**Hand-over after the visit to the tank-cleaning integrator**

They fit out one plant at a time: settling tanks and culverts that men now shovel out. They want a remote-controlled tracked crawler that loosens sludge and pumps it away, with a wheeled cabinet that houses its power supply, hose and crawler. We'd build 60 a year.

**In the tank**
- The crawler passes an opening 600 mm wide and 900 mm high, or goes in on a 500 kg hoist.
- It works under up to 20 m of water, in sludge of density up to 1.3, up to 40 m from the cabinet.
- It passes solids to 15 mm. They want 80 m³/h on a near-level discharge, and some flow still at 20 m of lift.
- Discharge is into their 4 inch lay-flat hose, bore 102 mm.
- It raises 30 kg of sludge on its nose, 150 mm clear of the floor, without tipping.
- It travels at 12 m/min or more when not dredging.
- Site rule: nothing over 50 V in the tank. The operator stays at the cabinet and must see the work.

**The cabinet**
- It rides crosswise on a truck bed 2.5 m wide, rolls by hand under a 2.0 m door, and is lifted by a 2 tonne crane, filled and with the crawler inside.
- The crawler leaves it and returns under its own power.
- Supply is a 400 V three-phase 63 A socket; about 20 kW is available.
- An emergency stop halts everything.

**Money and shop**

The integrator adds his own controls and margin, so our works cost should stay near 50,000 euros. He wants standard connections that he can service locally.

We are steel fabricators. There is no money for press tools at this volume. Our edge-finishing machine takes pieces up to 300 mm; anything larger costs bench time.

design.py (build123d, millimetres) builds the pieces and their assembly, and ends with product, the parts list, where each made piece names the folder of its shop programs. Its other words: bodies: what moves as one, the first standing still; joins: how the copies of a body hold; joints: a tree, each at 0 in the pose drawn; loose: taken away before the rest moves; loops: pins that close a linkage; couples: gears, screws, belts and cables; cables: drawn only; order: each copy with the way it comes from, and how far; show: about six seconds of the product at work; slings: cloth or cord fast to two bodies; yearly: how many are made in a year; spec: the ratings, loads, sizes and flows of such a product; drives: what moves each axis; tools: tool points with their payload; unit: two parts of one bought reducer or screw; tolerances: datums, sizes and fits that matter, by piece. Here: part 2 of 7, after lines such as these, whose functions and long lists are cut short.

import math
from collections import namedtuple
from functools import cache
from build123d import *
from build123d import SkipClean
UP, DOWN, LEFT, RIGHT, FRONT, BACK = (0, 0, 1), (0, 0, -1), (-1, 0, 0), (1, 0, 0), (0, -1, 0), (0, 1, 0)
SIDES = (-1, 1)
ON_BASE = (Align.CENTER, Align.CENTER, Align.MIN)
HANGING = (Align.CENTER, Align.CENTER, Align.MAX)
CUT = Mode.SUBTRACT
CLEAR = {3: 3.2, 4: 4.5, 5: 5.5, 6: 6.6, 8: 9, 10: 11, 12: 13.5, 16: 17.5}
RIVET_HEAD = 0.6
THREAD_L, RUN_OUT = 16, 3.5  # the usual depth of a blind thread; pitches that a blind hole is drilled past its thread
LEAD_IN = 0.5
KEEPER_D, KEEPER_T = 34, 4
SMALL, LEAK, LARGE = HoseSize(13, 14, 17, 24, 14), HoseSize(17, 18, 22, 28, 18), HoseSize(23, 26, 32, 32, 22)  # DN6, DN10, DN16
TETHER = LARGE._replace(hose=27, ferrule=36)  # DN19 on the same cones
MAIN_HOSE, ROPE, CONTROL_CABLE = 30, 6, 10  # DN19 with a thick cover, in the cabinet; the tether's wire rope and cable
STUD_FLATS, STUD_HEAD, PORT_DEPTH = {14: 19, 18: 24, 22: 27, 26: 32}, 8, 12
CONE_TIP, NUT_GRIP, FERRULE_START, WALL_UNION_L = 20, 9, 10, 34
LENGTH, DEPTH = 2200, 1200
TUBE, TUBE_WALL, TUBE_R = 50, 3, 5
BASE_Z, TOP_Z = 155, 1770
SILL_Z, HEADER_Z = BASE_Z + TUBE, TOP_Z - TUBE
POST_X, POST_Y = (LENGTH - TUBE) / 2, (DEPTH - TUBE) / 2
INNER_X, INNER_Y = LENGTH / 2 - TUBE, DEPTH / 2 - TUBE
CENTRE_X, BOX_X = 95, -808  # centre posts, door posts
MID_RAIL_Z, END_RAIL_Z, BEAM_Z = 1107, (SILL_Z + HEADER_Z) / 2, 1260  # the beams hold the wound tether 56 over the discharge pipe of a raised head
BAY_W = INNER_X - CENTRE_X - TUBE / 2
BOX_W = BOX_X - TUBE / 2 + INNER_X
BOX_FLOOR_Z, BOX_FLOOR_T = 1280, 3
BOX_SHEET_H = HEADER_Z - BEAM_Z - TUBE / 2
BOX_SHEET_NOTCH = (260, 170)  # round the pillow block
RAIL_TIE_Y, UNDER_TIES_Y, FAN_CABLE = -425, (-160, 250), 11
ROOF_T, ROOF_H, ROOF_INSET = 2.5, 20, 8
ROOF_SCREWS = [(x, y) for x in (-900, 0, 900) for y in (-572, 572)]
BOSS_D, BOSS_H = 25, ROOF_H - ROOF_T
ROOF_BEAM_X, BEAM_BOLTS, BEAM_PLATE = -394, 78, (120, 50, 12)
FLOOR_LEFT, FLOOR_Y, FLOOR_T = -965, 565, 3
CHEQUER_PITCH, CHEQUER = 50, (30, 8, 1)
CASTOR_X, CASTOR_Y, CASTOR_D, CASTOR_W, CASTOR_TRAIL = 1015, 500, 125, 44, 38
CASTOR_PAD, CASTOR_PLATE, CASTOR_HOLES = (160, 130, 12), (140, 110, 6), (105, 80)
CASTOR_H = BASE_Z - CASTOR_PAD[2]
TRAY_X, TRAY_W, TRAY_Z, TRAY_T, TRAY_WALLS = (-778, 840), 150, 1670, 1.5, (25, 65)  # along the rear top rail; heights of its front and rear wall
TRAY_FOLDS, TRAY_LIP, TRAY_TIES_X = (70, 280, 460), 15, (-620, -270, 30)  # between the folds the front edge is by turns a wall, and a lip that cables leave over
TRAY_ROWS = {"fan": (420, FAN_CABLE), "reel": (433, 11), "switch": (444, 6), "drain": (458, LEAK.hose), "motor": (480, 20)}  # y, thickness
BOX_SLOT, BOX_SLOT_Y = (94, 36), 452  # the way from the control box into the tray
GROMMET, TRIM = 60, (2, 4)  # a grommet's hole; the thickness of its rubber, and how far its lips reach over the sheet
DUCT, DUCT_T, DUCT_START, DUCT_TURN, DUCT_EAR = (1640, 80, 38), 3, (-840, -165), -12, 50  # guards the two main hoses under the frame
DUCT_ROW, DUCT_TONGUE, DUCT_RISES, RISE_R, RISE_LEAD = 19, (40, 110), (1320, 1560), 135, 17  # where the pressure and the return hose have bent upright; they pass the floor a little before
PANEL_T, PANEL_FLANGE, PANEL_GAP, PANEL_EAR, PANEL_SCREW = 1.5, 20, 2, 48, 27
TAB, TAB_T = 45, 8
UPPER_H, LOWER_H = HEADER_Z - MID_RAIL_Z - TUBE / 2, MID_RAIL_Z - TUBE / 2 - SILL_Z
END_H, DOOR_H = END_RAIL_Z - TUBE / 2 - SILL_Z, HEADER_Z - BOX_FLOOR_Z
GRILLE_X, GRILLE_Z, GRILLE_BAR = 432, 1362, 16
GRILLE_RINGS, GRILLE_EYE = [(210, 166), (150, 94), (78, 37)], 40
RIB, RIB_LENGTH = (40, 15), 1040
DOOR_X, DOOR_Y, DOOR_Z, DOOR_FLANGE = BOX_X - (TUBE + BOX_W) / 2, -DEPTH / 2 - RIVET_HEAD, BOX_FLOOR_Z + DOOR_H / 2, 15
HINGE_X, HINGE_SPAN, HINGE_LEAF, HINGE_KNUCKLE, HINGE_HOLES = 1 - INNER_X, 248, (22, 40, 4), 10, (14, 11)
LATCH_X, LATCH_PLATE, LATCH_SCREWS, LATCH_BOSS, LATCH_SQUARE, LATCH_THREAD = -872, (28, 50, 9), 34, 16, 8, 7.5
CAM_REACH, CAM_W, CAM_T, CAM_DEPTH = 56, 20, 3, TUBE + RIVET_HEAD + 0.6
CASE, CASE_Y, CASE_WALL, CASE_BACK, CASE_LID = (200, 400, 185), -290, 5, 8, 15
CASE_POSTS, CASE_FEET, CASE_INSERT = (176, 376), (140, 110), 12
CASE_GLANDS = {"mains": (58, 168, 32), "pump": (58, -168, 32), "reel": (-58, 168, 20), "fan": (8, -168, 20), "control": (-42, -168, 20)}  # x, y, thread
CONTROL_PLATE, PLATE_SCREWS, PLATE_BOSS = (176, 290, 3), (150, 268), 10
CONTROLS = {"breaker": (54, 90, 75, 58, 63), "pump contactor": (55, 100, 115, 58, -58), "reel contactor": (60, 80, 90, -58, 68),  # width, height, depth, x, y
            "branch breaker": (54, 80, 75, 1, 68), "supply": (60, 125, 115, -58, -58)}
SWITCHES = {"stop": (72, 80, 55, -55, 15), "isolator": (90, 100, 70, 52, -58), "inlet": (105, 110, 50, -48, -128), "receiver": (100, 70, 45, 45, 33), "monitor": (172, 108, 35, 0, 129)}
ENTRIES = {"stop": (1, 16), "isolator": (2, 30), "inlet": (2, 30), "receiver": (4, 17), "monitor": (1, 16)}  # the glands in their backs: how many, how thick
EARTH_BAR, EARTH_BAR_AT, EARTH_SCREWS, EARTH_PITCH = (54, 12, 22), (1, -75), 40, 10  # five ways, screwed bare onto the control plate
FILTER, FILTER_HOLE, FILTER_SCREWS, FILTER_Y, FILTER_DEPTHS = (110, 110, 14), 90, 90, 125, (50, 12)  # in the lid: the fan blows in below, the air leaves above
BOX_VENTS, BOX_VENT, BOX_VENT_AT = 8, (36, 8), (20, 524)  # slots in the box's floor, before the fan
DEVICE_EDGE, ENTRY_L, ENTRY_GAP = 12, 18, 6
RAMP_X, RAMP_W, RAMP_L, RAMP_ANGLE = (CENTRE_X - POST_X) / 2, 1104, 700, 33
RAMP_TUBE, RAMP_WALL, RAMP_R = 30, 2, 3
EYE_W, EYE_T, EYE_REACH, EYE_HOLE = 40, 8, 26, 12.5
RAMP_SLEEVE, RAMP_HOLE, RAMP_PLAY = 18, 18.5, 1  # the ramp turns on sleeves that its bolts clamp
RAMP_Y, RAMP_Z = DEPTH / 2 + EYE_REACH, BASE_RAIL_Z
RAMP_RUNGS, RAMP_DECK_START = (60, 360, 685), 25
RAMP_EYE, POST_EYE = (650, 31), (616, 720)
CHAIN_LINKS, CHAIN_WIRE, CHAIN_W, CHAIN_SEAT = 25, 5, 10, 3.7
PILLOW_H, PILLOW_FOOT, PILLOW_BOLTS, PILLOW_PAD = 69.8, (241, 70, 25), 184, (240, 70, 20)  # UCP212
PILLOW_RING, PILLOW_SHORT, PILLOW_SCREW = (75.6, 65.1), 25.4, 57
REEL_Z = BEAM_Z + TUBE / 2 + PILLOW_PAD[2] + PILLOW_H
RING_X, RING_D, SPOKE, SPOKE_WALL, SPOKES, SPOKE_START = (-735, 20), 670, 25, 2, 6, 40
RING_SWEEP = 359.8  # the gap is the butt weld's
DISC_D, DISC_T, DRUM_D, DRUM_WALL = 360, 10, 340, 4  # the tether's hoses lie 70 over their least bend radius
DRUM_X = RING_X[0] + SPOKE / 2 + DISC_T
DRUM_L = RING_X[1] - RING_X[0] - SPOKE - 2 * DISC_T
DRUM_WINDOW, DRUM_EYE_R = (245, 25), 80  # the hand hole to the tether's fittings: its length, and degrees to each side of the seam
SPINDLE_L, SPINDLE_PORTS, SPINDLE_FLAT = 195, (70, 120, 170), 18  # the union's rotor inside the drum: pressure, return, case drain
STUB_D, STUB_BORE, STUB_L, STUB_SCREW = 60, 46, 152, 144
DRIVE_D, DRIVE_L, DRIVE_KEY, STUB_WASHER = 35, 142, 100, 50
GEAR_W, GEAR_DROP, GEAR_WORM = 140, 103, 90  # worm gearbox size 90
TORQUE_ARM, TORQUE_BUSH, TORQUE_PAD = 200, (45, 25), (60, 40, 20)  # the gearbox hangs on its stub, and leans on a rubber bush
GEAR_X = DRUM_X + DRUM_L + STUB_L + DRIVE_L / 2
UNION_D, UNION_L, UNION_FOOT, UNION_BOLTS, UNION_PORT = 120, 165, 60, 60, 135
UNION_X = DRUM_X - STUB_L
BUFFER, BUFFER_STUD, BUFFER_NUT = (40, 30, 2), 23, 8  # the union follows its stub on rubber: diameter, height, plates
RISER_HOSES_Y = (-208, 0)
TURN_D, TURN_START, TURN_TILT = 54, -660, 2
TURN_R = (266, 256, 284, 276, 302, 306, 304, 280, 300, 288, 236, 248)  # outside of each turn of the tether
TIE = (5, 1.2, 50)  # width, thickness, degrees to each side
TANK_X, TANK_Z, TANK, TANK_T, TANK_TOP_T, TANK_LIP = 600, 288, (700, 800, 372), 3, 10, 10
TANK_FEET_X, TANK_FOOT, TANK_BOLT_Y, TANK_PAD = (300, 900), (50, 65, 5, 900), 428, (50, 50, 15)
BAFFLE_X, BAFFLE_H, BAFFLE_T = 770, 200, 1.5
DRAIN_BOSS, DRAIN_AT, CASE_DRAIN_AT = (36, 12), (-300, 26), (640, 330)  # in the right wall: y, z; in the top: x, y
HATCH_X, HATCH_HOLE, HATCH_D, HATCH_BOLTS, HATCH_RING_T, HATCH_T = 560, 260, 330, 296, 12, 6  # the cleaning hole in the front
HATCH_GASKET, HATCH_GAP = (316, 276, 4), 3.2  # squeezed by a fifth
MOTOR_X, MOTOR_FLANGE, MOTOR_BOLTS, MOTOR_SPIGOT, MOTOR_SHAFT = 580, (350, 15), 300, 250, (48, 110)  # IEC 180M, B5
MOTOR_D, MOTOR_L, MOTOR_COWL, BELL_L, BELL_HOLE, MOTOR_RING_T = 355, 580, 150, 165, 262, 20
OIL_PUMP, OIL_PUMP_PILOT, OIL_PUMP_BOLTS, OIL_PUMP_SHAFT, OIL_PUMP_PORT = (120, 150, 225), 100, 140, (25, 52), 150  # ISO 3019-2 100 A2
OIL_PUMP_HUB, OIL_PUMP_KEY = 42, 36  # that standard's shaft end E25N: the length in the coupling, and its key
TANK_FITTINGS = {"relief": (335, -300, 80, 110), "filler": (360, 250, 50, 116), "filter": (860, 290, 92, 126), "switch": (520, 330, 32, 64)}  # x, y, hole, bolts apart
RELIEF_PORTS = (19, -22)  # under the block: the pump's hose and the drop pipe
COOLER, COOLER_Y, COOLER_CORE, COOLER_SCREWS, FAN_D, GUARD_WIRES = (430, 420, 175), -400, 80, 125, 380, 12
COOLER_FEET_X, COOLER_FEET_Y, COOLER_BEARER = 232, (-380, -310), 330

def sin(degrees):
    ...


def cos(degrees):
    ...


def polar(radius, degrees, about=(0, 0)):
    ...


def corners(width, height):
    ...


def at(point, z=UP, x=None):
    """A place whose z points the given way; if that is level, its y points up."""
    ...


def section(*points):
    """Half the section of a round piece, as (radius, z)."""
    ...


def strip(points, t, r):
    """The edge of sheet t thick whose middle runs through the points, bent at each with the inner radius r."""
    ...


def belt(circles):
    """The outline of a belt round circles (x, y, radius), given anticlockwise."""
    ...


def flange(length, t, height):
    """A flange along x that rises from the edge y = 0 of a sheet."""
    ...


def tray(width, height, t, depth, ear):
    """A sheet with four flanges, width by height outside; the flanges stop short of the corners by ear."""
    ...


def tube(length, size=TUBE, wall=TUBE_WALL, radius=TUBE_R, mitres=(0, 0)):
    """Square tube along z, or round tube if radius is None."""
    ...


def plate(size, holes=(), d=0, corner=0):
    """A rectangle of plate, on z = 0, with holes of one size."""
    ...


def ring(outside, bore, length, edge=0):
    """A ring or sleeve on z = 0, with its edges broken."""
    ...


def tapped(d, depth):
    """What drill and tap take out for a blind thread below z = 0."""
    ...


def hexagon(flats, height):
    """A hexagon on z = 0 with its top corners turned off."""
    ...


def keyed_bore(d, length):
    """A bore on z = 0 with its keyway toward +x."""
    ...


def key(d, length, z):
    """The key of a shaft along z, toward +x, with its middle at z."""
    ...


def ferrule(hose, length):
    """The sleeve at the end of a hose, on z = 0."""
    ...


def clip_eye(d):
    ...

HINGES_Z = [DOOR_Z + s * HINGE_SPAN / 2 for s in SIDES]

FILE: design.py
def make_castor_pad():
    return plate(CASTOR_PAD, corners(*CASTOR_HOLES), 10, 10)


def make_panel_tab():
    with BuildPart() as part:
        with BuildSketch():  # its corner is clipped to clear the frame's weld
            Polygon((6, 0), (TAB, 0), (TAB, TAB - 12), (TAB - 12, TAB), (0, TAB), (0, 6), align=None)
            with Locations((PANEL_SCREW, PANEL_SCREW)):
                Circle(8 / 2, mode=CUT)
        extrude(amount=TAB_T)
    return part.part


def make_weld_boss():
    with BuildPart() as part:
        Cylinder(BOSS_D / 2, BOSS_H, align=ON_BASE)
        chamfer(part.edges().filter_by(GeomType.CIRCLE), LEAD_IN)
        Cylinder(8 / 2, BOSS_H, align=ON_BASE, mode=CUT)
    return part.part


def make_roof():
    with BuildPart() as part:
        add(tray(LENGTH - 2 * ROOF_INSET, DEPTH - 2 * ROOF_INSET, ROOF_T, ROOF_H, 4))
        with Locations(*ROOF_SCREWS):
            Hole(CLEAR[10] / 2)
    return part.part


ROOF_BEAM_L = 2 * (INNER_Y - BEAM_PLATE[2])


def make_roof_beam():
    return tube(ROOF_BEAM_L)


def make_beam_plate():
    return plate(BEAM_PLATE, [(s * BEAM_BOLTS / 2, 0) for s in SIDES], 10, 4)


def make_box_floor():
    with BuildPart() as part:  # made upside down: its flange hangs along the end wall
        Box(BOX_W, DEPTH - 2, BOX_FLOOR_T, align=ON_BASE)
        add(Rot(Z=90) * Pos(Y=BOX_W / 2) * flange(2 * INNER_Y - 10, BOX_FLOOR_T, 25))
        with Locations(*[(UNION_X - UNION_PORT - DOOR_X, -y) for y in RISER_HOSES_Y]):
            Hole(GROMMET / 2)
        with BuildSketch():
            with Locations(BOX_VENT_AT):
                with GridLocations(2 * BOX_VENT[1], 1, BOX_VENTS, 1):
                    SlotOverall(*BOX_VENT, rotation=90)
        extrude(amount=BOX_FLOOR_T, mode=CUT)
        with Locations(*[(UNION_X - UNION_FOOT - DOOR_X, s * UNION_BOLTS / 2) for s in SIDES], *[(x, CASE[2] / 2 - CASE_Y + y) for x, y in corners(*CASE_FEET)]):
            Hole(CLEAR[10] / 2)
    return part.part


BOX_SLOT_AT = (-BOX_SLOT_Y, TRAY_Z + TRAY_T - TRIM[0] + BOX_SLOT[1] / 2 - HEADER_Z + BOX_SHEET_H / 2)


def make_box_side():
    with BuildPart() as part:
        with BuildSketch():
            Rectangle(2 * (INNER_Y - PANEL_GAP), BOX_SHEET_H - 2 * PANEL_GAP)
            with Locations((0, -BOX_SHEET_H / 2)):
                RectangleRounded(BOX_SHEET_NOTCH[0], 2 * BOX_SHEET_NOTCH[1], 30, mode=CUT)
            with Locations(BOX_SLOT_AT):
                RectangleRounded(*BOX_SLOT, 8, mode=CUT)
            with GridLocations(2 * (INNER_Y - PANEL_SCREW), BOX_SHEET_H - 2 * PANEL_SCREW, 2, 2):
                Circle(10 / 2, mode=CUT)
        extrude(amount=PANEL_T)
    return part.part


def chequer_plate(width, length, notches=()):
    """notches: the middles of the posts that it is cut round."""
    long, wide, high = CHEQUER
    across, along = int(width // CHEQUER_PITCH), int(length // CHEQUER_PITCH)
    tear = Solid.extrude(Face(Wire.make_polygon([(-long / 2, 0), (0, -wide / 2), (long / 2, 0), (0, wide / 2)])), (0, 0, high))
    tears = [Location(((i - (across - 1) / 2) * CHEQUER_PITCH, (j - (along - 1) / 2) * CHEQUER_PITCH, FLOOR_T), 45 + 90 * ((i + j) % 2)) * tear for i in range(across) for j in range(along)]
    with BuildPart() as sheet:
        Box(width, length, FLOOR_T, align=ON_BASE)
        for post in notches:
            with Locations(post):
                Box(TUBE + 2, TUBE + 2, FLOOR_T, align=ON_BASE, mode=CUT)
    with BuildPart() as part, SkipClean():
        add(sheet.part.fuse(*tears, glue=True), clean=False)
    return part.part


BAY_FLOOR_W = CENTRE_X - FLOOR_LEFT  # both floors end on the rail between the centre posts
POWER_FLOOR_W = INNER_X - CENTRE_X - 4
POWER_FLOOR_X = INNER_X - 2 - POWER_FLOOR_W / 2


def make_bay_floor():
    return chequer_plate(BAY_FLOOR_W, 2 * FLOOR_Y, [(BAY_FLOOR_W / 2, s * POST_Y) for s in SIDES])


DUCT_AT = Location((*DUCT_START, BASE_Z - DUCT[2]), DUCT_TURN)
FLOOR_HOSE_HOLES = [tuple((DUCT_AT * Pos(rise - RISE_LEAD, s * DUCT_ROW)).position)[:2] for s, rise in zip(SIDES, DUCT_RISES)]


def make_power_floor():
    return plate((POWER_FLOOR_W, 2 * INNER_Y - 4, FLOOR_T), [(x - POWER_FLOOR_X, y) for x, y in FLOOR_HOSE_HOLES], GROMMET, 6)


DUCT_CLIPS = [(-DUCT_TONGUE[0] / 2 - 5, s * (DUCT_ROW + clip_eye(MAIN_HOSE)[0])) for s in SIDES]


def make_hose_duct():
    (length, wide, high), t, w = DUCT, DUCT_T, (DUCT[1] - DUCT_T) / 2
    with BuildPart() as part:  # along x from its mouth; the ears at its far end reach up to the floor, the tongue at its mouth carries the clips
        extrude(Plane.YZ * strip([(-w, high + TUBE), (-w, t / 2), (w, t / 2), (w, high + TUBE)], t, t), length, dir=RIGHT)
        with Locations((0, 0, high)):
            Box(length - DUCT_EAR, wide, TUBE, align=(Align.MIN, Align.CENTER, Align.MIN), mode=CUT)
        with BuildSketch():
            Rectangle(DUCT_TONGUE[0], wide - 4 * t, align=(Align.MAX, Align.CENTER))
            with Locations((DUCT_CLIPS[0][0], 0)):
                RectangleRounded(*DUCT_TONGUE, 6)
            with Locations(*DUCT_CLIPS):
                Circle(CLEAR[6] / 2, mode=CUT)
        extrude(amount=t)
    return part.part


TIE_SPAN = (TRAY_ROWS["fan"][0] - FAN_CABLE / 2 - 1, TRAY_ROWS["motor"][0] + TRAY_ROWS["motor"][1] / 2 + 1)


def make_cable_tray():
    (start, end), t, (front, rear), relief = TRAY_X, TRAY_T, TRAY_WALLS, 2 * TRAY_T
    folds = [start, *TRAY_FOLDS, end]
    with BuildPart() as part:  # x and y as it hangs; z = 0 under its floor
        with BuildSketch():
            with Locations(((start + end) / 2, INNER_Y - TRAY_W / 2)):
                Rectangle(end - start, TRAY_W - 4 * t)
            with Locations(*[(x, y) for x in TRAY_TIES_X for y in TIE_SPAN]):
                Rectangle(8, 4, mode=CUT)
        extrude(amount=t)
        add(Pos((start + end) / 2, INNER_Y - 2 * t) * flange(end - start, t, rear))
        with Locations((ROOF_BEAM_X, INNER_Y, HEADER_Z - TRAY_Z - 2)):
            Box(BEAM_PLATE[0] + 12, 4 * t, TUBE, align=ON_BASE, mode=CUT)
        for k, (a, b) in enumerate(zip(folds, folds[1:])):
            edge = Pos((a + b) / 2, INNER_Y - TRAY_W + 2 * t)
            add(edge * Pos(Z=t) * Rot(X=180) * flange(b - a - 2 * relief, t, TRAY_LIP) if k % 2 else edge * Rot(Z=180) * flange(b - a - 2 * relief, t, front))
    return part.part


def make_tray_tie():
    wide, t, _ = TIE
    held = [(TIE_SPAN[0] + 0.5, 0.5, 0.5), (TIE_SPAN[1] - 0.5, 0.5, 0.5), *[(y, TRAY_T + d / 2, d / 2 + 1) for y, d in (TRAY_ROWS["motor"], TRAY_ROWS["fan"])]]
    with BuildPart() as part:  # through the tray's floor and over its cables
        with BuildSketch(Plane.YZ):
            add(belt([(y, z, r + t) for y, z, r in held]))
            add(belt(held), mode=CUT)
        extrude(amount=wide / 2, both=True)
    return part.part


def edge_rubber(outline, t):
    """Lines a hole in sheet that lies from z = 0 to t. outline gives the hole, grown by so much all round."""
    thick, lip = TRIM
    with BuildPart() as part:
        extrude(Pos(Z=-thick) * outline(lip), t + 2 * thick, dir=UP)
        extrude(outline(2 * lip) - outline(0), t, dir=UP, mode=CUT)
        extrude(Pos(Z=-thick) * outline(-thick), t + 2 * thick, dir=UP, mode=CUT)
    return part.part


def make_grommet():
    return edge_rubber(lambda more: Face(Wire.make_circle(GROMMET / 2 + more)), FLOOR_T)


def make_edge_trim():
    return edge_rubber(lambda more: belt([(a * (BOX_SLOT[0] / 2 - 8), b * (BOX_SLOT[1] / 2 - 8), 8 + more) for a, b in ((-1, -1), (1, -1), (1, 1), (-1, 1))]), PANEL_T)


def make_rail_tie():
    wide, t, _ = TIE
    held = [(*polar(math.sqrt(2) * (TUBE / 2 - TUBE_R), a), TUBE_R) for a in (135, 225, 315, 45)] + [(0, (TUBE + FAN_CABLE) / 2 + 1, FAN_CABLE / 2 + 0.5)]
    with BuildPart() as part:  # round a rail and the cable on it
        with BuildSketch():
            add(belt([(x, y, r + t) for x, y, r in held]))
            add(belt(held), mode=CUT)
        extrude(amount=wide)
    return part.part


# ======== Castors

CASTOR_AXLE = (-CASTOR_TRAIL, 0, CASTOR_D / 2 - CASTOR_H)


def make_castor_plate():
    with BuildPart() as part:
        add(Pos(Z=-CASTOR_PLATE[2]) * plate(CASTOR_PLATE, corners(*CASTOR_HOLES), CLEAR[10], 8))
        revolve(section((0, -4), (32, -4), (30, -9.9), (7, -9.9), (7, -16.1), (11, -16.1), (9, -18.5), (0, -18.5)), Axis.Z)  # ball race and king pin
    return part.part


def make_castor_fork():
    with BuildPart() as part:
        with BuildSketch(Plane.XZ):
            add(belt([(CASTOR_AXLE[0], CASTOR_AXLE[2], 15), (26, -16, 6), (-26, -16, 6)]))
        extrude(amount=CASTOR_W / 2 + 6, both=True)
        with Locations((0, 0, -16)):
            Box(2 * CASTOR_D, CASTOR_W + 4, CASTOR_H, align=HANGING, mode=CUT)
        extrude(Plane.XZ * strip([(-28, -14.5), (-76, -14.5), (-104, -36), (-122, -36)], 3, 6), CASTOR_W / 2 - 4, both=True)  # brake pedal
        Cylinder(7.1, 40, mode=CUT)
        with Locations(at(CASTOR_AXLE, BACK)):
            Cylinder(6, CASTOR_W + 12)
        for s in SIDES:
            add(at(Vector(CASTOR_AXLE) + (0, s * (CASTOR_W / 2 + 6), 0), (0, s, 0)) * hexagon(18, 8))
    return part.part


def make_castor_wheel():
    r, w = CASTOR_D / 2, CASTOR_W / 2
    half = [(6.1, w + 1.8), (17, w + 1.8), (19, 5), (r - 15, 5), (r - 12, w), (r - 4, w), (r, w - 4)]
    with BuildPart() as part:
        revolve(section(*half, *[(x, -z) for x, z in reversed(half)]), Axis.Z)
        with PolarLocations(33, 4, 45):
            Cylinder(11, CASTOR_W, mode=CUT)
    return part.part


# ======== Panels and door

def panel(width, height):
    """For an opening of that size; z points into the cabinet."""
    with BuildPart() as part:
        add(tray(width - 2 * PANEL_GAP, height - 2 * PANEL_GAP, PANEL_T, PANEL_FLANGE, PANEL_EAR))
        with Locations(*corners(width - 2 * PANEL_SCREW, height - 2 * PANEL_SCREW)):
            Hole(10 / 2)
    return part.part


def make_lower_panel():
    return panel(BAY_W, LOWER_H)


def make_upper_panel():
    return panel(BAY_W, UPPER_H)


def make_grille_panel():
    with BuildPart() as part:
        add(make_upper_panel())
        with BuildSketch(Plane((INNER_X - BAY_W / 2 - GRILLE_X, GRILLE_Z - HEADER_Z + UPPER_H / 2, 0))):
            for outer, inner in GRILLE_RINGS:
                Circle(outer)
                Circle(inner, mode=CUT)
            with PolarLocations(0, 2, angular_range=180):
                Rectangle(2 * GRILLE_RINGS[0][0] + 2, GRILLE_BAR, mode=CUT)
            Circle(GRILLE_EYE / 2)
        extrude(amount=PANEL_T, mode=CUT)
    return part.part


def make_end_panel():
    return panel(2 * INNER_Y, END_H)


def make_panel_rib():
    w, h = (RIB[0] - PANEL_T) / 2, RIB[1]
    with BuildPart() as part:
        extrude(Plane.YZ * strip([(-w, h), (-w, PANEL_T / 2), (w, PANEL_T / 2), (w, h)], PANEL_T, PANEL_T), RIB_LENGTH / 2, both=True)
    return part.part


def device_screws(device):
    _, h, _, x, y = device
    return [(x, y + s * (h / 2 - DEVICE_EDGE)) for s in SIDES]


def entries(name):
    """Where the glands stand across the back of a switch."""
    count, d = ENTRIES[name]
    return [(k - (count - 1) / 2) * (d + ENTRY_GAP) for k in range(count)]


def make_switch_panel():
    with BuildPart() as part:
        add(panel(BOX_W, DOOR_H))
        with Locations(*[p for switch in SWITCHES.values() for p in device_screws(switch)]):
            Hole(CLEAR[5] / 2)
        with BuildSketch():
            for name, (count, d) in ENTRIES.items():
                with Locations(SWITCHES[name][3:]):
                    SlotCenterToCenter(2 * entries(name)[-1], d + 2) if count > 1 else Circle(d / 2 + 1)
        extrude(amount=PANEL_T, mode=CUT)
    return part.part


def make_door():
    with BuildPart() as part:
        add(tray(BOX_W - 2 * PANEL_GAP, DOOR_H - 2 * PANEL_GAP, PANEL_T, DOOR_FLANGE, 1.5))
        with Locations(*[(DOOR_X - HINGE_X - HINGE_HOLES[0], z - DOOR_Z + s * HINGE_HOLES[1]) for z in HINGES_Z for s in SIDES], *[(DOOR_X - LATCH_X, s * LATCH_SCREWS / 2) for s in SIDES]):
            Hole(CLEAR[5] / 2)
        with Locations((DOOR_X - LATCH_X, 0)):
            Hole(LATCH_BOSS / 2 + 0.25)
    return part.part


def hinge_leaf(side):
    """side -1: the fixed leaf with the pin; 1: the door's leaf. The pin stands along z."""
    w, h, t = HINGE_LEAF
    r, middle = HINGE_KNUCKLE / 2, h / 2.5
    with BuildPart() as part:
        Cylinder(r, h)
        with Locations((side * w / 2, r - t / 2)):
            Box(w, t, h)
        if side < 0:
            Box(2 * r + 0.6, 2 * r, middle + 0.2, mode=CUT)
            Cylinder(2.5, h)
        else:
            with Locations((0, 0, h / 2), (0, 0, -h / 2)):
                Box(2 * r + 0.6, 2 * r, h - middle, mode=CUT)
            Cylinder(2.55, h, mode=CUT)
        with Locations(*[at((side * HINGE_HOLES[0], 0, s * HINGE_HOLES[1]), BACK) for s in SIDES]):
            Cylinder(CLEAR[5] / 2, 2 * r, mode=CUT)
    return part.part


def make_latch_body():
    with BuildPart() as part:  # z points into the cabinet
        with BuildSketch():
            SlotOverall(LATCH_PLATE[1], LATCH_PLATE[0], rotation=90)
        extrude(amount=-LATCH_PLATE[2])
        fillet(part.edges().group_by(Axis.Z)[0], 2.5)
        Cylinder(LATCH_BOSS / 2, 20, align=ON_BASE)
        Cylinder(5.55, 60, mode=CUT)
        with Locations(*[(0, s * LATCH_SCREWS / 2) for s in SIDES]):
            Cylinder(5 / 2, LATCH_THREAD, align=HANGING, mode=CUT)
    return part.part


def make_latch_handle():
    top = -LATCH_PLATE[2] - 0.1
    with BuildPart() as part:
        revolve(section((0, top - 24), (9, top - 24), (12, top - 20), (12, top), (5.5, top), (5.5, 20.1), (7, 20.1), (7, CAM_DEPTH), (0, CAM_DEPTH)), Axis.Z)
        extrude(Pos(Z=top - 22) * belt([(0, 0, 9), (0, -72, 6)]), 8, dir=UP)
        with Locations((0, 0, CAM_DEPTH)):
            Box(LATCH_SQUARE, LATCH_SQUARE, CAM_T - 0.2, align=ON_BASE)
        with Locations((0, 0, CAM_DEPTH + CAM_T)):
            Cylinder(5 / 2, 12, align=HANGING, mode=CUT)
    return part.part


def make_latch_cam():
    with BuildPart() as part:
        with BuildSketch():
            add(belt([(0, 0, CAM_W / 2), (CAM_W / 2 - CAM_REACH, 0, CAM_W / 2 - 2)]))
            Rectangle(LATCH_SQUARE + 0.2, LATCH_SQUARE + 0.2, mode=CUT)
        extrude(amount=CAM_T)
    return part.part


# ======== Controls

CASE_MOUNTS = [(x, -CASE[1] / 2, CASE[2] / 2 + z) for x, z in corners(*CASE_FEET)]


def make_switch_case():
    w, h, d = CASE
    with BuildPart() as part:  # from its back; y points up
        add(plate(CASE, corner=10))
        add(Pos(Z=CASE_BACK) * plate((w - 2 * CASE_WALL, h - 2 * CASE_WALL, d), corner=10 - CASE_WALL), mode=CUT)
        for points, top, thread in ((corners(*CASE_POSTS), d, THREAD_L), (corners(*PLATE_SCREWS), CASE_BACK + PLATE_BOSS, PLATE_BOSS)):
            with Locations(*[(x, y, top) for x, y in points]):
                Cylinder(8, top, align=HANGING)
                Cylinder(6 / 2, thread, align=HANGING, mode=CUT)
        with Locations(*[at(mount, BACK) for mount in CASE_MOUNTS]):
            Cylinder(9, CASE_INSERT + 3, align=ON_BASE)
            Cylinder(8 / 2, CASE_INSERT, align=ON_BASE, mode=CUT)
        for x, y, thread in CASE_GLANDS.values():
            with Locations((x, y)):
                Cylinder(thread / 2, CASE_BACK, align=ON_BASE, mode=CUT)
    return part.part


def make_case_lid():
    w, h, _ = CASE
    with BuildPart() as part:  # its gasket is foamed into its rim, and isn't drawn
        add(plate((w, h, CASE_LID), corner=10))
        add(plate((w - 2 * CASE_WALL, h - 2 * CASE_WALL, CASE_LID - CASE_WALL), corner=10 - CASE_WALL), mode=CUT)
        with Locations(*corners(*CASE_POSTS)):
            Cylinder(8, CASE_LID, align=ON_BASE)
            Cylinder(CLEAR[6] / 2, CASE_LID, align=ON_BASE, mode=CUT)
        with Locations(*[(0, s * FILTER_Y) for s in SIDES]):
            Hole(FILTER_HOLE / 2)
            with GridLocations(FILTER_SCREWS, FILTER_SCREWS, 2, 2):
                Hole(CLEAR[5] / 2)
    return part.part


def make_filter(depth):
    """A louvre with its mat on z = 0, and what reaches through the lid behind it."""
    with BuildPart() as part:
        add(plate(FILTER, corner=6))
        Cylinder(FILTER_HOLE / 2 - 0.5, depth, align=HANGING)
        with Locations((0, 0, FILTER[2])):
            with GridLocations(1, 10, 1, 8):
                Box(FILTER_SCREWS - 12, 6, 10, mode=CUT)
        with GridLocations(FILTER_SCREWS, FILTER_SCREWS, 2, 2):
            Cylinder(5 / 2, 10, align=ON_BASE, mode=CUT)
    return part.part


EARTH_BAR_HOLES = [(EARTH_BAR_AT[0] + s * EARTH_SCREWS / 2, EARTH_BAR_AT[1]) for s in SIDES]


def make_earth_bar():
    with BuildPart() as part:
        Box(*EARTH_BAR, align=ON_BASE)
        with Locations((0, 0, EARTH_BAR[2])):
            with GridLocations(EARTH_PITCH, 1, 5, 1):
                Cylinder(3.5, 4, align=ON_BASE)  # clamping screws
        with GridLocations(EARTH_SCREWS, 1, 2, 1):
            Cylinder(5 / 2, 10, align=ON_BASE, mode=CUT)
    return part.part


def make_control_plate():
    with BuildPart() as part:
        add(plate(CONTROL_PLATE, [p for device in CONTROLS.values() for p in device_screws(device)] + EARTH_BAR_HOLES, CLEAR[5], 4))
        with Locations(*corners(*PLATE_SCREWS)):
            Hole(CLEAR[6] / 2)
    return part.part


def make_device(name):
    """A switch or module that is screwed on from behind; z points out of its plate."""
    w, h, d, _, _ = {**CONTROLS, **SWITCHES}[name]
    with BuildPart() as part:
        add(plate((w, h, d), corner=4))
        with Locations((0, 0, d)):
            if name == "stop":
                Cylinder(12, 16, align=ON_BASE)
                revolve(section((0, d + 16), (20, d + 16), (20, d + 23), (14, d + 28), (0, d + 29)), Axis.Z)
            elif name == "isolator":
                Cylinder(28, 5, align=ON_BASE)
                Box(12, 54, 24, align=ON_BASE)
            elif name == "inlet":
                add(ring(88, 72, 60))
                with PolarLocations(20, 5):
                    Cylinder(4, 40, align=ON_BASE)
            elif name == "receiver":
                Cone(6, 4, 70, align=ON_BASE)  # aerial
            elif name == "monitor":
                Box(w - 18, h - 21, 4, mode=CUT)  # screen
            else:
                Box(w - 8, h / 2, 8, align=ON_BASE)  # the front, between the rows of terminals
        if name in ENTRIES:
            with Locations(*[(x, 0) for x in entries(name)]):
                Cylinder(ENTRIES[name][1] / 2, ENTRY_L, align=HANGING)
        with Locations(*[(0, s * (h / 2 - DEVICE_EDGE)) for s in SIDES]):
            Cylinder(5 / 2, 10, align=ON_BASE, mode=CUT)
    return part.part


# ======== Ramp: x across, y along it from its hinge, z off its deck

def make_ramp_side():
    with BuildPart() as part:
        add(tube(RAMP_L + RAMP_TUBE / 2, RAMP_TUBE, RAMP_WALL, RAMP_R))
        with Locations(at((0, 0, RAMP_TUBE / 2), RIGHT)):
            Cylinder(RAMP_HOLE / 2, RAMP_TUBE, mode=CUT)
    return part.part


RAMP_SLEEVE_L = RAMP_TUBE + 2 * RAMP_PLAY


def make_ramp_sleeve():
    return ring(RAMP_SLEEVE, EYE_HOLE, RAMP_SLEEVE_L)


def make_ramp_rung():
    return tube(RAMP_W - 2 * RAMP_TUBE, RAMP_TUBE, RAMP_WALL, RAMP_R)


def make_ramp_deck():
    return chequer_plate(RAMP_W - 8, RAMP_L - RAMP_DECK_START)


def make_ramp_eye():
    with BuildPart() as part:
        with BuildSketch():
            Circle(EYE_W / 2)
            Rectangle(EYE_REACH, EYE_W, align=(Align.MAX, Align.CENTER))
            Circle(EYE_HOLE / 2, mode=CUT)
        extrude(amount=EYE_T / 2, both=True)
    return part.part


RAMP = Location((RAMP_X, RAMP_Y, RAMP_Z), (RAMP_ANGLE, 0, 0))
CHAIN_RUN = (RAMP * Pos(0, *RAMP_EYE)).position - Vector(RAMP_X, *POST_EYE)


def make_ramp_chain():
    pitch = (CHAIN_RUN.length - 2 * CHAIN_SEAT) / CHAIN_LINKS
    with BuildPart() as link:
        with BuildSketch(Plane.XZ):
            SlotOverall(pitch + 2 * CHAIN_WIRE, CHAIN_W + 2 * CHAIN_WIRE, rotation=90)
            SlotOverall(pitch, CHAIN_W, rotation=90, mode=CUT)
        extrude(amount=CHAIN_WIRE / 2, both=True)
    with BuildPart() as part:
        with Locations(*[Location((0, 0, CHAIN_SEAT + (k + 0.5) * pitch), 90 * (k % 2)) for k in range(CHAIN_LINKS)]):
            add(link.part)
    return part.part


# ======== Reel: its pieces lie along z

RING_R = (RING_D - SPOKE) / 2
SPOKE_L = math.sqrt((RING_D / 2 - SPOKE) ** 2 - (SPOKE / 2) ** 2) - SPOKE_START


def make_reel_ring():
    with BuildPart() as part:
        with BuildSketch(Plane.XZ):
            with Locations((RING_R, 0)):
                RectangleRounded(SPOKE, SPOKE, RAMP_R)
                RectangleRounded(SPOKE - 2 * SPOKE_WALL, SPOKE - 2 * SPOKE_WALL, RAMP_R - SPOKE_WALL, mode=CUT)
        revolve(axis=Axis.Z, revolution_arc=RING_SWEEP)
    return part.part


def make_reel_spoke():
    return tube(SPOKE_L, SPOKE, SPOKE_WALL, RAMP_R)


def make_reel_disc():
    return ring(DISC_D, STUB_D + 0.3, DISC_T)


def make_reel_drum():
    (length, half), r = DRUM_WINDOW, DRUM_D / 2
    with BuildPart() as part:  # rolled; its seam and its hand hole lie toward +y
        add(ring(DRUM_D, DRUM_D - 2 * DRUM_WALL, DRUM_L))
        with BuildSketch():
            Polygon((0, 0), polar(2 * r, 90 - half), polar(2 * r, 90 + half), align=None)
        extrude(amount=length, mode=CUT)
    return part.part


def make_hollow_stub():
    with BuildPart() as part:
        add(ring(STUB_D, STUB_BORE, STUB_L, 1))
        with Locations(*[at((*polar(STUB_D / 2, a), STUB_SCREW), (cos(a), sin(a), 0)) for a in (0, 90)]):
            Cylinder(6 / 2, 12, align=HANGING, mode=CUT)
    return part.part


def make_drive_stub():
    r, s, end = STUB_D / 2, DRIVE_D / 2, STUB_L + DRIVE_L
    with BuildPart() as part:
        revolve(section((0, 0), (r - 1, 0), (r, 1), (r, STUB_L - 1), (r - 1, STUB_L), (s, STUB_L), (s, end - 1), (s - 1, end), (0, end)), Axis.Z)
        add(key(DRIVE_D, DRIVE_KEY, STUB_L + DRIVE_L / 2), mode=CUT)
        add(Pos(Z=end) * tapped(8, THREAD_L), mode=CUT)
    return part.part


def make_keeper_washer():
    return ring(KEEPER_D, CLEAR[8], KEEPER_T)


def make_stub_washer():
    return ring(STUB_WASHER, CLEAR[8], KEEPER_T)


def make_pillow_pad():
    return plate(PILLOW_PAD, [(s * PILLOW_BOLTS / 2, 0) for s in SIDES], 16, 6)


def make_pillow_housing():
    hub = 68
    with BuildPart() as part:  # the shaft lies along y
        add(plate(PILLOW_FOOT, corner=21))
        with BuildSketch(Plane.XZ):
            with Locations((0, PILLOW_H)):
                Circle(hub)
            Polygon((-hub - 6, 12), (hub + 6, 12), (hub - 1, PILLOW_H), (1 - hub, PILLOW_H), align=None)
        extrude(amount=22.5, both=True)
        with Locations(Pos(Z=PILLOW_H) * Rot(Y=40)):  # grease nipple
            Cylinder(3.5, hub + 7, align=ON_BASE)
        with Locations(at((0, 0, PILLOW_H), BACK)):
            Cylinder(PILLOW_RING[0] / 2 + 0.05, PILLOW_FOOT[1], mode=CUT)
        with BuildSketch():
            with GridLocations(PILLOW_BOLTS, 1, 2, 1):
                SlotOverall(25, 20)
        extrude(amount=PILLOW_FOOT[2], mode=CUT)
    return part.part


def make_pillow_ring():
    with BuildPart() as part:  # from its short end
        add(ring(PILLOW_RING[0], STUB_D, PILLOW_RING[1], 0.6))
        for z in (PILLOW_SHORT - 24.7, PILLOW_SHORT + 22.7):  # seals
            add(Pos(Z=z) * ring(84, 70, 2))
        with Locations(at((0, 0, PILLOW_SCREW), BACK)):
            Cylinder(10 / 2, PILLOW_RING[0], align=ON_BASE, mode=CUT)
    return part.part


def make_torque_pad():
    return plate(TORQUE_PAD, [(0, 0)], 16, 4)


GEAR_TERMINALS = (0, 210, GEAR_WORM + 120)

TORQUE_AT = (CENTRE_X + TUBE / 2 + TORQUE_PAD[2] - GEAR_X, math.sqrt(TORQUE_ARM ** 2 - (REEL_Z - BEAM_Z) ** 2), BEAM_Z - REEL_Z)


def make_reel_gear_case():
    with BuildPart() as part:  # as it stands: the hollow shaft along x, the worm over it, the motor to the rear
        with Locations((0, 0, -GEAR_DROP)):
            Box(GEAR_W - 8, 2 * GEAR_DROP, GEAR_DROP + GEAR_WORM + 45, align=ON_BASE)
        fillet(part.edges().filter_by(Axis.X), 14)
        extrude(Plane.YZ.offset(-GEAR_W / 2) * belt([(0, 0, 80), (*TORQUE_AT[1:], TORQUE_BUSH[0] / 2 + 4)]), 6, dir=RIGHT)  # torque arm
        with Locations(at(TORQUE_AT, RIGHT)):
            Cylinder(TORQUE_BUSH[0] / 2, TORQUE_BUSH[1], align=ON_BASE)
            Cylinder(CLEAR[16] / 2, TORQUE_BUSH[1], align=ON_BASE, mode=CUT)
        with Locations(at((0, 0, 0), RIGHT)):
            Cylinder(70, GEAR_W)
            Cylinder(25.05, GEAR_W, mode=CUT)
        revolve(at((0, GEAR_DROP - 10, GEAR_WORM), BACK) * section((0, 0), (40, 0), (40, 24), (60, 24), (60, 40), (74, 44), (74, 220), (78, 220), (78, 330), (68, 340), (0, 340)), Axis((0, 0, GEAR_WORM), BACK))
        with Locations(GEAR_TERMINALS):
            Box(90, 90, 65, align=HANGING)
    return part.part


def make_reel_gear_output():
    length = DRIVE_L + 1
    with BuildPart() as part:
        revolve(section((0, 0), (28, 0), (28, 0.9), (25, 0.9), (25, GEAR_W + 1.1), (28, GEAR_W + 1.1), (28, length), (0, length)), Axis.Z)
        add(keyed_bore(DRIVE_D, length), mode=CUT)
    return part.part


UNION_DROP = REEL_Z - BOX_FLOOR_Z - BUFFER[1]


def make_union_stator():
    with BuildPart() as part:  # as it stands, from the end of the stub toward -x; the slip ring is its outer end
        with Locations(at((-10, 0, 0), LEFT)):
            Cylinder(UNION_D / 2, UNION_L, align=ON_BASE)
        chamfer(part.edges().filter_by(GeomType.CIRCLE), 4)
        with Locations((-UNION_FOOT, 0, 0)):
            Box(BUFFER[0], UNION_BOLTS + BUFFER[0], UNION_DROP, align=HANGING)
        for way, hose in ((FRONT, MAIN_HOSE), (DOWN, MAIN_HOSE), (BACK, LEAK.hose)):  # pressure, return, case drain
            add(at((-UNION_PORT, 0, 0), way) * ferrule(hose, UNION_D / 2 + 18))
        with Locations(at((0, 0, 0), LEFT)):
            Cylinder(30.05, 100, align=ON_BASE, mode=CUT)
        with Locations(at((-90, 0, 0), LEFT)):
            Cylinder(35, 10.2, align=ON_BASE, mode=CUT)
        with Locations(*[(-UNION_FOOT, s * UNION_BOLTS / 2, -UNION_DROP) for s in SIDES]):
            Cylinder(8 / 2, BUFFER_STUD + 2, align=ON_BASE, mode=CUT)
    return part.part


ROTOR_PORTS = [(line, (0, SPINDLE_FLAT, -STUB_L - run)) for line, run in zip((LARGE, LARGE, LEAK), SPINDLE_PORTS)]
DRUM_ELBOW = (DRUM_D + TETHER.hose) / 2 - SPINDLE_FLAT - CONE_TIP  # it rises to the first layer


def make_union_rotor():
    r, end = STUB_BORE / 2, -STUB_L - SPINDLE_L
    with BuildPart() as part:  # its drilled spindle reaches through the stub into the drum; the slip ring's lead leaves its end
        revolve(section((0, end), (r - 1.5, end), (r - 0.5, end + 1), (r - 0.5, -62), (r - 0.03, -60), (r - 0.03, 0), (30, 0), (30, 90.1), (34.8, 90.1), (34.8, 100.1), (0, 100.1)), Axis.Z)
        with Locations((0, SPINDLE_FLAT, end)):
            Box(2 * r, r, SPINDLE_L - SPINDLE_PORTS[0] / 2, align=(Align.CENTER, Align.MIN, Align.MIN), mode=CUT)
        for line, port in ROTOR_PORTS:
            with Locations(at(port, BACK)):
                Cylinder(line.port / 2, PORT_DEPTH, align=HANGING, mode=CUT)
    return part.part


def make_buffer_foot():
    d, _, t = BUFFER
    with BuildPart() as part:
        Cylinder(d / 2, t, align=ON_BASE)
        Cylinder(6, BUFFER_NUT + 1, align=ON_BASE)
        Cylinder(8 / 2, BUFFER_NUT, align=ON_BASE, mode=CUT)
    return part.part


def make_buffer_rubber():
    d, h, t = BUFFER
    with BuildPart() as part:
        revolve(section((6, t), (d / 2, t), (d / 2, h - t), (0, h - t), (0, BUFFER_NUT + 1), (6, BUFFER_NUT + 1)), Axis.Z)
    return part.part


def make_buffer_top():
    d, h, t = BUFFER
    with BuildPart() as part:
        revolve(section((0, h - t), (d / 2, h - t), (d / 2, h), (8 / 2, h), (8 / 2, h + BUFFER_STUD), (0, h + BUFFER_STUD)), Axis.Z)
    return part.part


TURN_SECTION = TURN_D / 2 - 1
WINDING_L = TURN_D * len(TURN_R)
TETHER_ROOM = (150, DRUM_D / 2 + 34)  # where its inner end parts into its lines
ASLANT = Pos(Z=WINDING_L / 2) * Rot(X=TURN_TILT) * Pos(Z=-WINDING_L / 2)  # the turns lie a little aslant, as a winding's do


def make_tether():
    r = TURN_SECTION
    turns = [[(outside - r + dr, (k + 0.5) * TURN_D + dz) for dr, dz in ((0, -r), (r, 0), (0, r))] for k, outside in enumerate(TURN_R)]
    with BuildPart() as part:  # three layers
        with BuildSketch(Plane(ASLANT * Plane.XZ.location)):
            with BuildLine():
                for turn in turns:
                    ThreePointArc(*turn)
                for before, after in zip(turns, turns[1:]):
                    Line(before[2], after[0])
                Polyline(turns[0][0], (r, turns[0][0][1]), (r, turns[-1][2][1]), turns[-1][2])
            make_face()
        revolve(axis=ASLANT.z_axis)
        Cylinder(DRUM_D / 2, 4 * WINDING_L, mode=CUT)
        with Locations((0, 0, DRUM_X + DRUM_WINDOW[0] - TURN_START)):
            Box(*TETHER_ROOM, DRUM_WINDOW[0], align=(Align.CENTER, Align.MIN, Align.MAX), mode=CUT)
    return part.part


def make_tether_tie():
    wide, t, half = TIE
    with BuildPart() as part:
        revolve(Rot(Z=-half) * section((TURN_SECTION, -wide / 2), (TURN_SECTION + t, -wide / 2), (TURN_SECTION + t, wide / 2), (TURN_SECTION, wide / 2)), Axis.Z, 2 * half)
    return part.part


# ======== Power unit

def make_tank_shell():
    w, h = (TANK[0] - TANK_T) / 2, TANK[2]
    with BuildPart() as part:
        extrude(Plane.XZ * strip([(-w, h), (-w, TANK_T / 2), (w, TANK_T / 2), (w, h)], TANK_T, TANK_T), TANK[1] / 2 - TANK_T, both=True)
        with Locations(at((w, *DRAIN_AT), RIGHT)):
            Cylinder(LARGE.port / 2 + 1, TANK_T, mode=CUT)
    return part.part


def make_drain_boss():
    return ring(DRAIN_BOSS[0], LARGE.port, DRAIN_BOSS[1])


def make_tank_end():
    return plate((TANK[0], TANK[2], TANK_T), corner=4)


def make_tank_front():
    return plate((TANK[0], TANK[2], TANK_T), [(HATCH_X - TANK_X, 0)], HATCH_HOLE, 4)


def hatch_disc(outside, bore, t, hole):
    with BuildPart() as part:
        with BuildSketch():
            Circle(outside / 2)
            if bore:
                Circle(bore / 2, mode=CUT)
            with PolarLocations(HATCH_BOLTS / 2, 8):
                Circle(hole / 2, mode=CUT)
        extrude(amount=t)
    return part.part


def make_hatch_ring():
    return hatch_disc(HATCH_D, HATCH_HOLE, HATCH_RING_T, 8)


def make_hatch_gasket():
    return hatch_disc(*HATCH_GASKET, CLEAR[8])


def make_hatch_cover():
    return hatch_disc(HATCH_D, 0, HATCH_T, CLEAR[8] + 1)


def make_tank_baffle():
    with BuildPart() as part:
        with BuildSketch():
            Rectangle(TANK[1] - 2 * TANK_T, BAFFLE_H, align=(Align.CENTER, Align.MIN))
            with Locations((-TANK[1] / 2 + 90, 0)):
                Circle(60, mode=CUT)  # the oil passes at the end far from the filter
        extrude(amount=BAFFLE_T)
    return part.part


def make_tank_top():
    with BuildPart() as part:
        with BuildSketch():
            RectangleRounded(TANK[0] + 2 * TANK_LIP, TANK[1] + 2 * TANK_LIP, 10)
            with Locations((MOTOR_X - TANK_X, 0)):
                Circle(BELL_HOLE / 2, mode=CUT)
            with Locations((CASE_DRAIN_AT[0] - TANK_X, CASE_DRAIN_AT[1])):
                Circle(LEAK.port / 2, mode=CUT)
            for x, y, hole, bolts in TANK_FITTINGS.values():
                with Locations((x - TANK_X, y)):
                    Circle(hole / 2, mode=CUT)
                    with GridLocations(bolts, 1, 2, 1):
                        Circle(8 / 2, mode=CUT)
        extrude(amount=TANK_TOP_T)
    return part.part


def make_motor_ring():
    with BuildPart() as part:
        add(ring(MOTOR_FLANGE[0], BELL_HOLE, MOTOR_RING_T))
        with PolarLocations(MOTOR_BOLTS / 2, 4, 45):
            Hole(16 / 2)
    return part.part


def make_tank_foot():
    w, h, t, length = TANK_FOOT
    with BuildPart() as part:
        with BuildSketch():
            Polygon((0, 0), (w, 0), (w, t), (t, t), (t, h), (0, h), align=None)
        extrude(amount=length / 2, both=True)
        with Locations(*[at(((w + t) / 2, 0, s * TANK_BOLT_Y), BACK) for s in SIDES]):
            Cylinder(CLEAR[12] / 2, t, align=ON_BASE, mode=CUT)
    return part.part


def make_tank_pad():
    return plate(TANK_PAD, [(0, 0)], 10, 4)


def make_main_motor():
    d, t = MOTOR_FLANGE
    r, fins = MOTOR_D / 2, 85
    with BuildPart() as part:  # stands on its flange
        revolve(section((0, -5), (MOTOR_SPIGOT / 2, -5), (MOTOR_SPIGOT / 2, 0), (d / 2, 0), (d / 2, t), (122, t), (122, 80), (r - 8, 88), (r - 8, fins + 15), (r - 22, fins + 15),
                        (r - 22, MOTOR_L - MOTOR_COWL), (r, MOTOR_L - MOTOR_COWL), (r, MOTOR_L - 20), (r - 20, MOTOR_L), (0, MOTOR_L)), Axis.Z)
        with BuildSketch(Plane.XY.offset(fins + 15)):
            with PolarLocations(r - 14, 36, 5):
                Rectangle(24, 6)
        extrude(amount=MOTOR_L - MOTOR_COWL - fins - 15)
        with Locations((r + 35, 0, 250)):
            Box(130, 170, 170)  # terminal box
        with BuildSketch(Plane.XY.offset(MOTOR_L)):  # air grille
            for radius in (140, 110, 80, 50):
                Circle(radius)
                Circle(radius - 16, mode=CUT)
        extrude(amount=-6, mode=CUT)
        with PolarLocations(MOTOR_BOLTS / 2, 4, 45):
            Cylinder(19 / 2, 2 * t, mode=CUT)
        add(shaft_room(MOTOR_SHAFT[0], -5, 400), mode=CUT)
    return part.part


def shaft_room(d, mouth, depth):
    """The room of a motor's shaft with its rotor, from the mouth up to depth."""
    with BuildPart() as part:
        r = d / 2 + 0.05
        revolve(section((0, mouth), (r, mouth), (r, depth - 20.1), (r + 6, depth - 20.1), (r + 6, depth + 0.1), (0, depth + 0.1)), Axis.Z)
    return part.part


def motor_shaft(d, length, depth, key_length=0):
    """A shaft that stands out by length below z = 0, with its rotor at depth."""
    r = d / 2
    with BuildPart() as part:
        revolve(section((0, -length), (r - 1, -length), (r, 1 - length), (r, depth - 20), (r + 5.8, depth - 20), (r + 5.8, depth), (0, depth)), Axis.Z)
        if key_length:
            add(key(d, key_length, 2 + key_length / 2 - length))
    return part.part


def make_main_motor_shaft():
    return motor_shaft(*MOTOR_SHAFT, 400, 90)


def make_bell_housing():
    (d, t), pilot = MOTOR_FLANGE, OIL_PUMP_PILOT / 2 + 0.05
    with BuildPart() as part:  # hangs from the motor's flange
        revolve(section((MOTOR_SPIGOT / 2, 0), (d / 2, 0), (d / 2, -t), (BELL_HOLE / 2 - 1, -t), (BELL_HOLE / 2 - 1, -30), (100, -BELL_L), (pilot, -BELL_L), (pilot, 15 - BELL_L), (92, 15 - BELL_L), (121, -24), (MOTOR_SPIGOT / 2, -8)), Axis.Z)
        with PolarLocations(MOTOR_BOLTS / 2, 4, 45):
            Cylinder(CLEAR[16] / 2, 2 * t, mode=CUT)
        with Locations(*[(s * OIL_PUMP_BOLTS / 2, 0, -BELL_L) for s in SIDES]):
            Cylinder(12 / 2, 15, align=ON_BASE, mode=CUT)
    return part.part


def make_jaw_coupling():
    motor, gap = 70, BELL_L - MOTOR_SHAFT[1] - OIL_PUMP_SHAFT[1]
    with BuildPart() as part:  # z = 0 at the end of the motor's shaft
        revolve(section((0, motor), (42, motor), (42, 20), (52, 20), (52, -18), (32, -18), (32, -gap - OIL_PUMP_HUB), (0, -gap - OIL_PUMP_HUB)), Axis.Z)
        add(keyed_bore(MOTOR_SHAFT[0], motor), mode=CUT)
        add(Pos(Z=-gap - OIL_PUMP_HUB) * keyed_bore(OIL_PUMP_SHAFT[0], OIL_PUMP_HUB), mode=CUT)
    return part.part


def make_oil_pump():
    w, h, length = OIL_PUMP
    with BuildPart() as part:  # its shaft points to -z, its pressure port to +y
        extrude(belt([(-OIL_PUMP_BOLTS / 2, 0, 16), (0, 0, w / 2), (OIL_PUMP_BOLTS / 2, 0, 16), (0, 0, w / 2)]), 16, dir=UP)
        Cylinder(OIL_PUMP_PILOT / 2, 7, align=HANGING)
        Cylinder(w / 2 - 6, 60, align=ON_BASE)
        add(Pos(Z=60) * plate((w, h, length - 60), corner=35))
        with Locations((0, -h / 2, length)):
            Box(50, 60, 110, align=HANGING)  # pressure and power regulator
        with Locations((0, h / 4, length - 25)):
            with Locations(at((0, 0, 0), LEFT)):
                Cylinder(20, w / 2 + 28, align=ON_BASE)  # suction elbow
            with Locations((-w / 2 - 28, 0, 20)):
                Cylinder(27, 110, align=HANGING)  # strainer
        add(at((0, h / 2 - 2, OIL_PUMP_PORT), BACK) * ferrule(MAIN_HOSE, 42))
        with GridLocations(OIL_PUMP_BOLTS, 1, 2, 1):
            Cylinder(CLEAR[12] / 2, 16, align=ON_BASE, mode=CUT)
        add(shaft_room(OIL_PUMP_SHAFT[0], -7, 80), mode=CUT)
    return part.part


def make_oil_pump_shaft():
    return motor_shaft(*OIL_PUMP_SHAFT, 80, OIL_PUMP_KEY)


def tank_flange(name, width):
    bolts = TANK_FITTINGS[name][3]
    return plate((bolts + 22, width, 8), [(s * bolts / 2, 0) for s in SIDES], CLEAR[8], 10)


def make_relief_block():
    with BuildPart() as part:
        add(tank_flange("relief", 100))
        Box(84, 66, 80, align=ON_BASE)
        add(at((RELIEF_PORTS[0], 0, 2), DOWN) * ferrule(MAIN_HOSE, 42))
        add(at((RELIEF_PORTS[1], 0, 0), DOWN) * ring(28, 24, 300))  # the drop pipe ends under the oil
        add(at((0, -33, 45), FRONT) * ferrule(MAIN_HOSE, 40))
        add(at((0, 33, 24), BACK) * hexagon(27, 40))  # relief cartridge
        add(at((0, 33, 60), BACK) * ferrule(30, 60))  # coil of the unloading valve
        Cylinder(7, 105, align=ON_BASE)
        with Locations(at((0, 0, 132), LEFT)):
            Cylinder(32, 28)  # gauge
    return part.part


def make_filler_cap():
    with BuildPart() as part:
        add(tank_flange("filler", 90))
        revolve(section((0, -110), (23, -110), (23, 0), (38, 0), (38, 55), (45, 55), (45, 80), (34, 90), (0, 90)), Axis.Z)
    return part.part


def make_tank_switch():
    with BuildPart() as part:
        add(tank_flange("switch", 50))
        Box(36, 36, 45, align=ON_BASE)
        revolve(section((0, 0), (5, 0), (5, -110), (14, -110), (14, -140), (5, -140), (5, -220), (0, -220)), Axis.Z)  # stem and float
    return part.part


def make_return_filter():
    with BuildPart() as part:
        add(tank_flange("filter", 110))
        revolve(section((0, -290), (18, -290), (18, -220), (44, -210), (44, 0), (52, 0), (52, 75), (40, 85), (0, 85)), Axis.Z)
        add(at((0, -45, 42), FRONT) * ferrule(MAIN_HOSE, 45))
    return part.part


COOLER_DROP = GRILLE_Z - MID_RAIL_Z - TUBE / 2 - RIVET_HEAD  # from the fan's axis to the feet
COOLER_PORTS = [at((COOLER[0] / 2 - 2, -160, COOLER_CORE / 2 - COOLER[2]), RIGHT), at((25 - COOLER[0] / 2, COOLER[1] / 2 - 2, COOLER_CORE / 2 - COOLER[2]), BACK)]  # in, out


def make_cooler_shroud():
    w, h, d = COOLER
    with BuildPart() as part:  # z points to the grille
        Box(w, h, d - COOLER_CORE, align=HANGING)
        with Locations((0, 0, -2)):
            Box(w - 4, h - 4, d, align=HANGING, mode=CUT)
        Cylinder(FAN_D / 2, 10, mode=CUT)
        for s in SIDES:  # feet
            with Locations((s * (w / 2 - 1), -COOLER_DROP, 0)):
                Box(2, COOLER_DROP - h / 2, d, align=(Align.CENTER, Align.MIN, Align.MAX))
                Box(36, 3, d, align=(Align.MIN if s > 0 else Align.MAX, Align.MIN, Align.MAX))
        with Locations(*[at((s * COOLER_FEET_X, -COOLER_DROP, COOLER_Y - y), BACK) for s in SIDES for y in COOLER_FEET_Y]):
            Cylinder(7.5 / 2, 6, mode=CUT)
    return part.part


def make_cooler_core():
    w, h, d = COOLER
    with BuildPart() as part:
        with Locations((0, 0, COOLER_CORE - d)):
            Box(w, h, COOLER_CORE, align=HANGING)
        with BuildSketch():
            with GridLocations(1, 20, 1, 19):
                Rectangle(w - 80, 11)
        extrude(amount=-d, mode=CUT)  # air passages
        with Locations(*COOLER_PORTS):
            add(ferrule(MAIN_HOSE, 52))
        with BuildSketch(*[Plane(port) for port in COOLER_PORTS]):  # the hoses' nuts
            RegularPolygon(41 / 2, 6, major_radius=False)
        extrude(amount=16)
        with BuildSketch(*[Plane(at((s * w / 2, y, COOLER_CORE - d - 10), (s, 0, 0))) for s in SIDES for y in pair(COOLER_SCREWS)]):  # the heads of the screws that hold the shroud
            RegularPolygon(13 / 2, 6, major_radius=False)
        extrude(amount=5)
    return part.part


def make_fan_guard():
    with BuildPart() as part:  # wire rings on four stays, which carry the motor
        add(ring(FAN_D + 24, FAN_D + 2, 3))
        for k in range(12):
            add(Pos(Z=72) * ring(FAN_D + 8 - 2 * GUARD_WIRES * k, FAN_D + 2 - 2 * GUARD_WIRES * k, 3))
        for z in range(GUARD_WIRES, 72, GUARD_WIRES):
            add(Pos(Z=z) * ring(FAN_D + 8, FAN_D + 2, 3))
        with PolarLocations(FAN_D / 2 + 5, 4, 45):
            Box(6, 8, 78, align=ON_BASE)
        with Locations((0, 0, 74)):
            with PolarLocations(0, 2, 45, 180):
                Box(FAN_D + 16, 8, 6, align=ON_BASE)
        with Locations((0, 0, 50)):
            Cylinder(52, 62, align=ON_BASE)
        add(shaft_room(12, 50, 100), mode=CUT)
    return part.part


def make_fan_rotor():
    with BuildPart() as part:
        revolve(section((0, 0), (46, 0), (46, 48), (6, 48), (6, 80), (11.8, 80), (11.8, 100), (0, 100)), Axis.Z)
        for k in range(5):
            extrude(Rot(Z=72 * k) * Pos(Z=24) * Rot(X=22) * belt([(52, 0, 22), (128, 0, 54)]), 1, both=True)
    return part.part
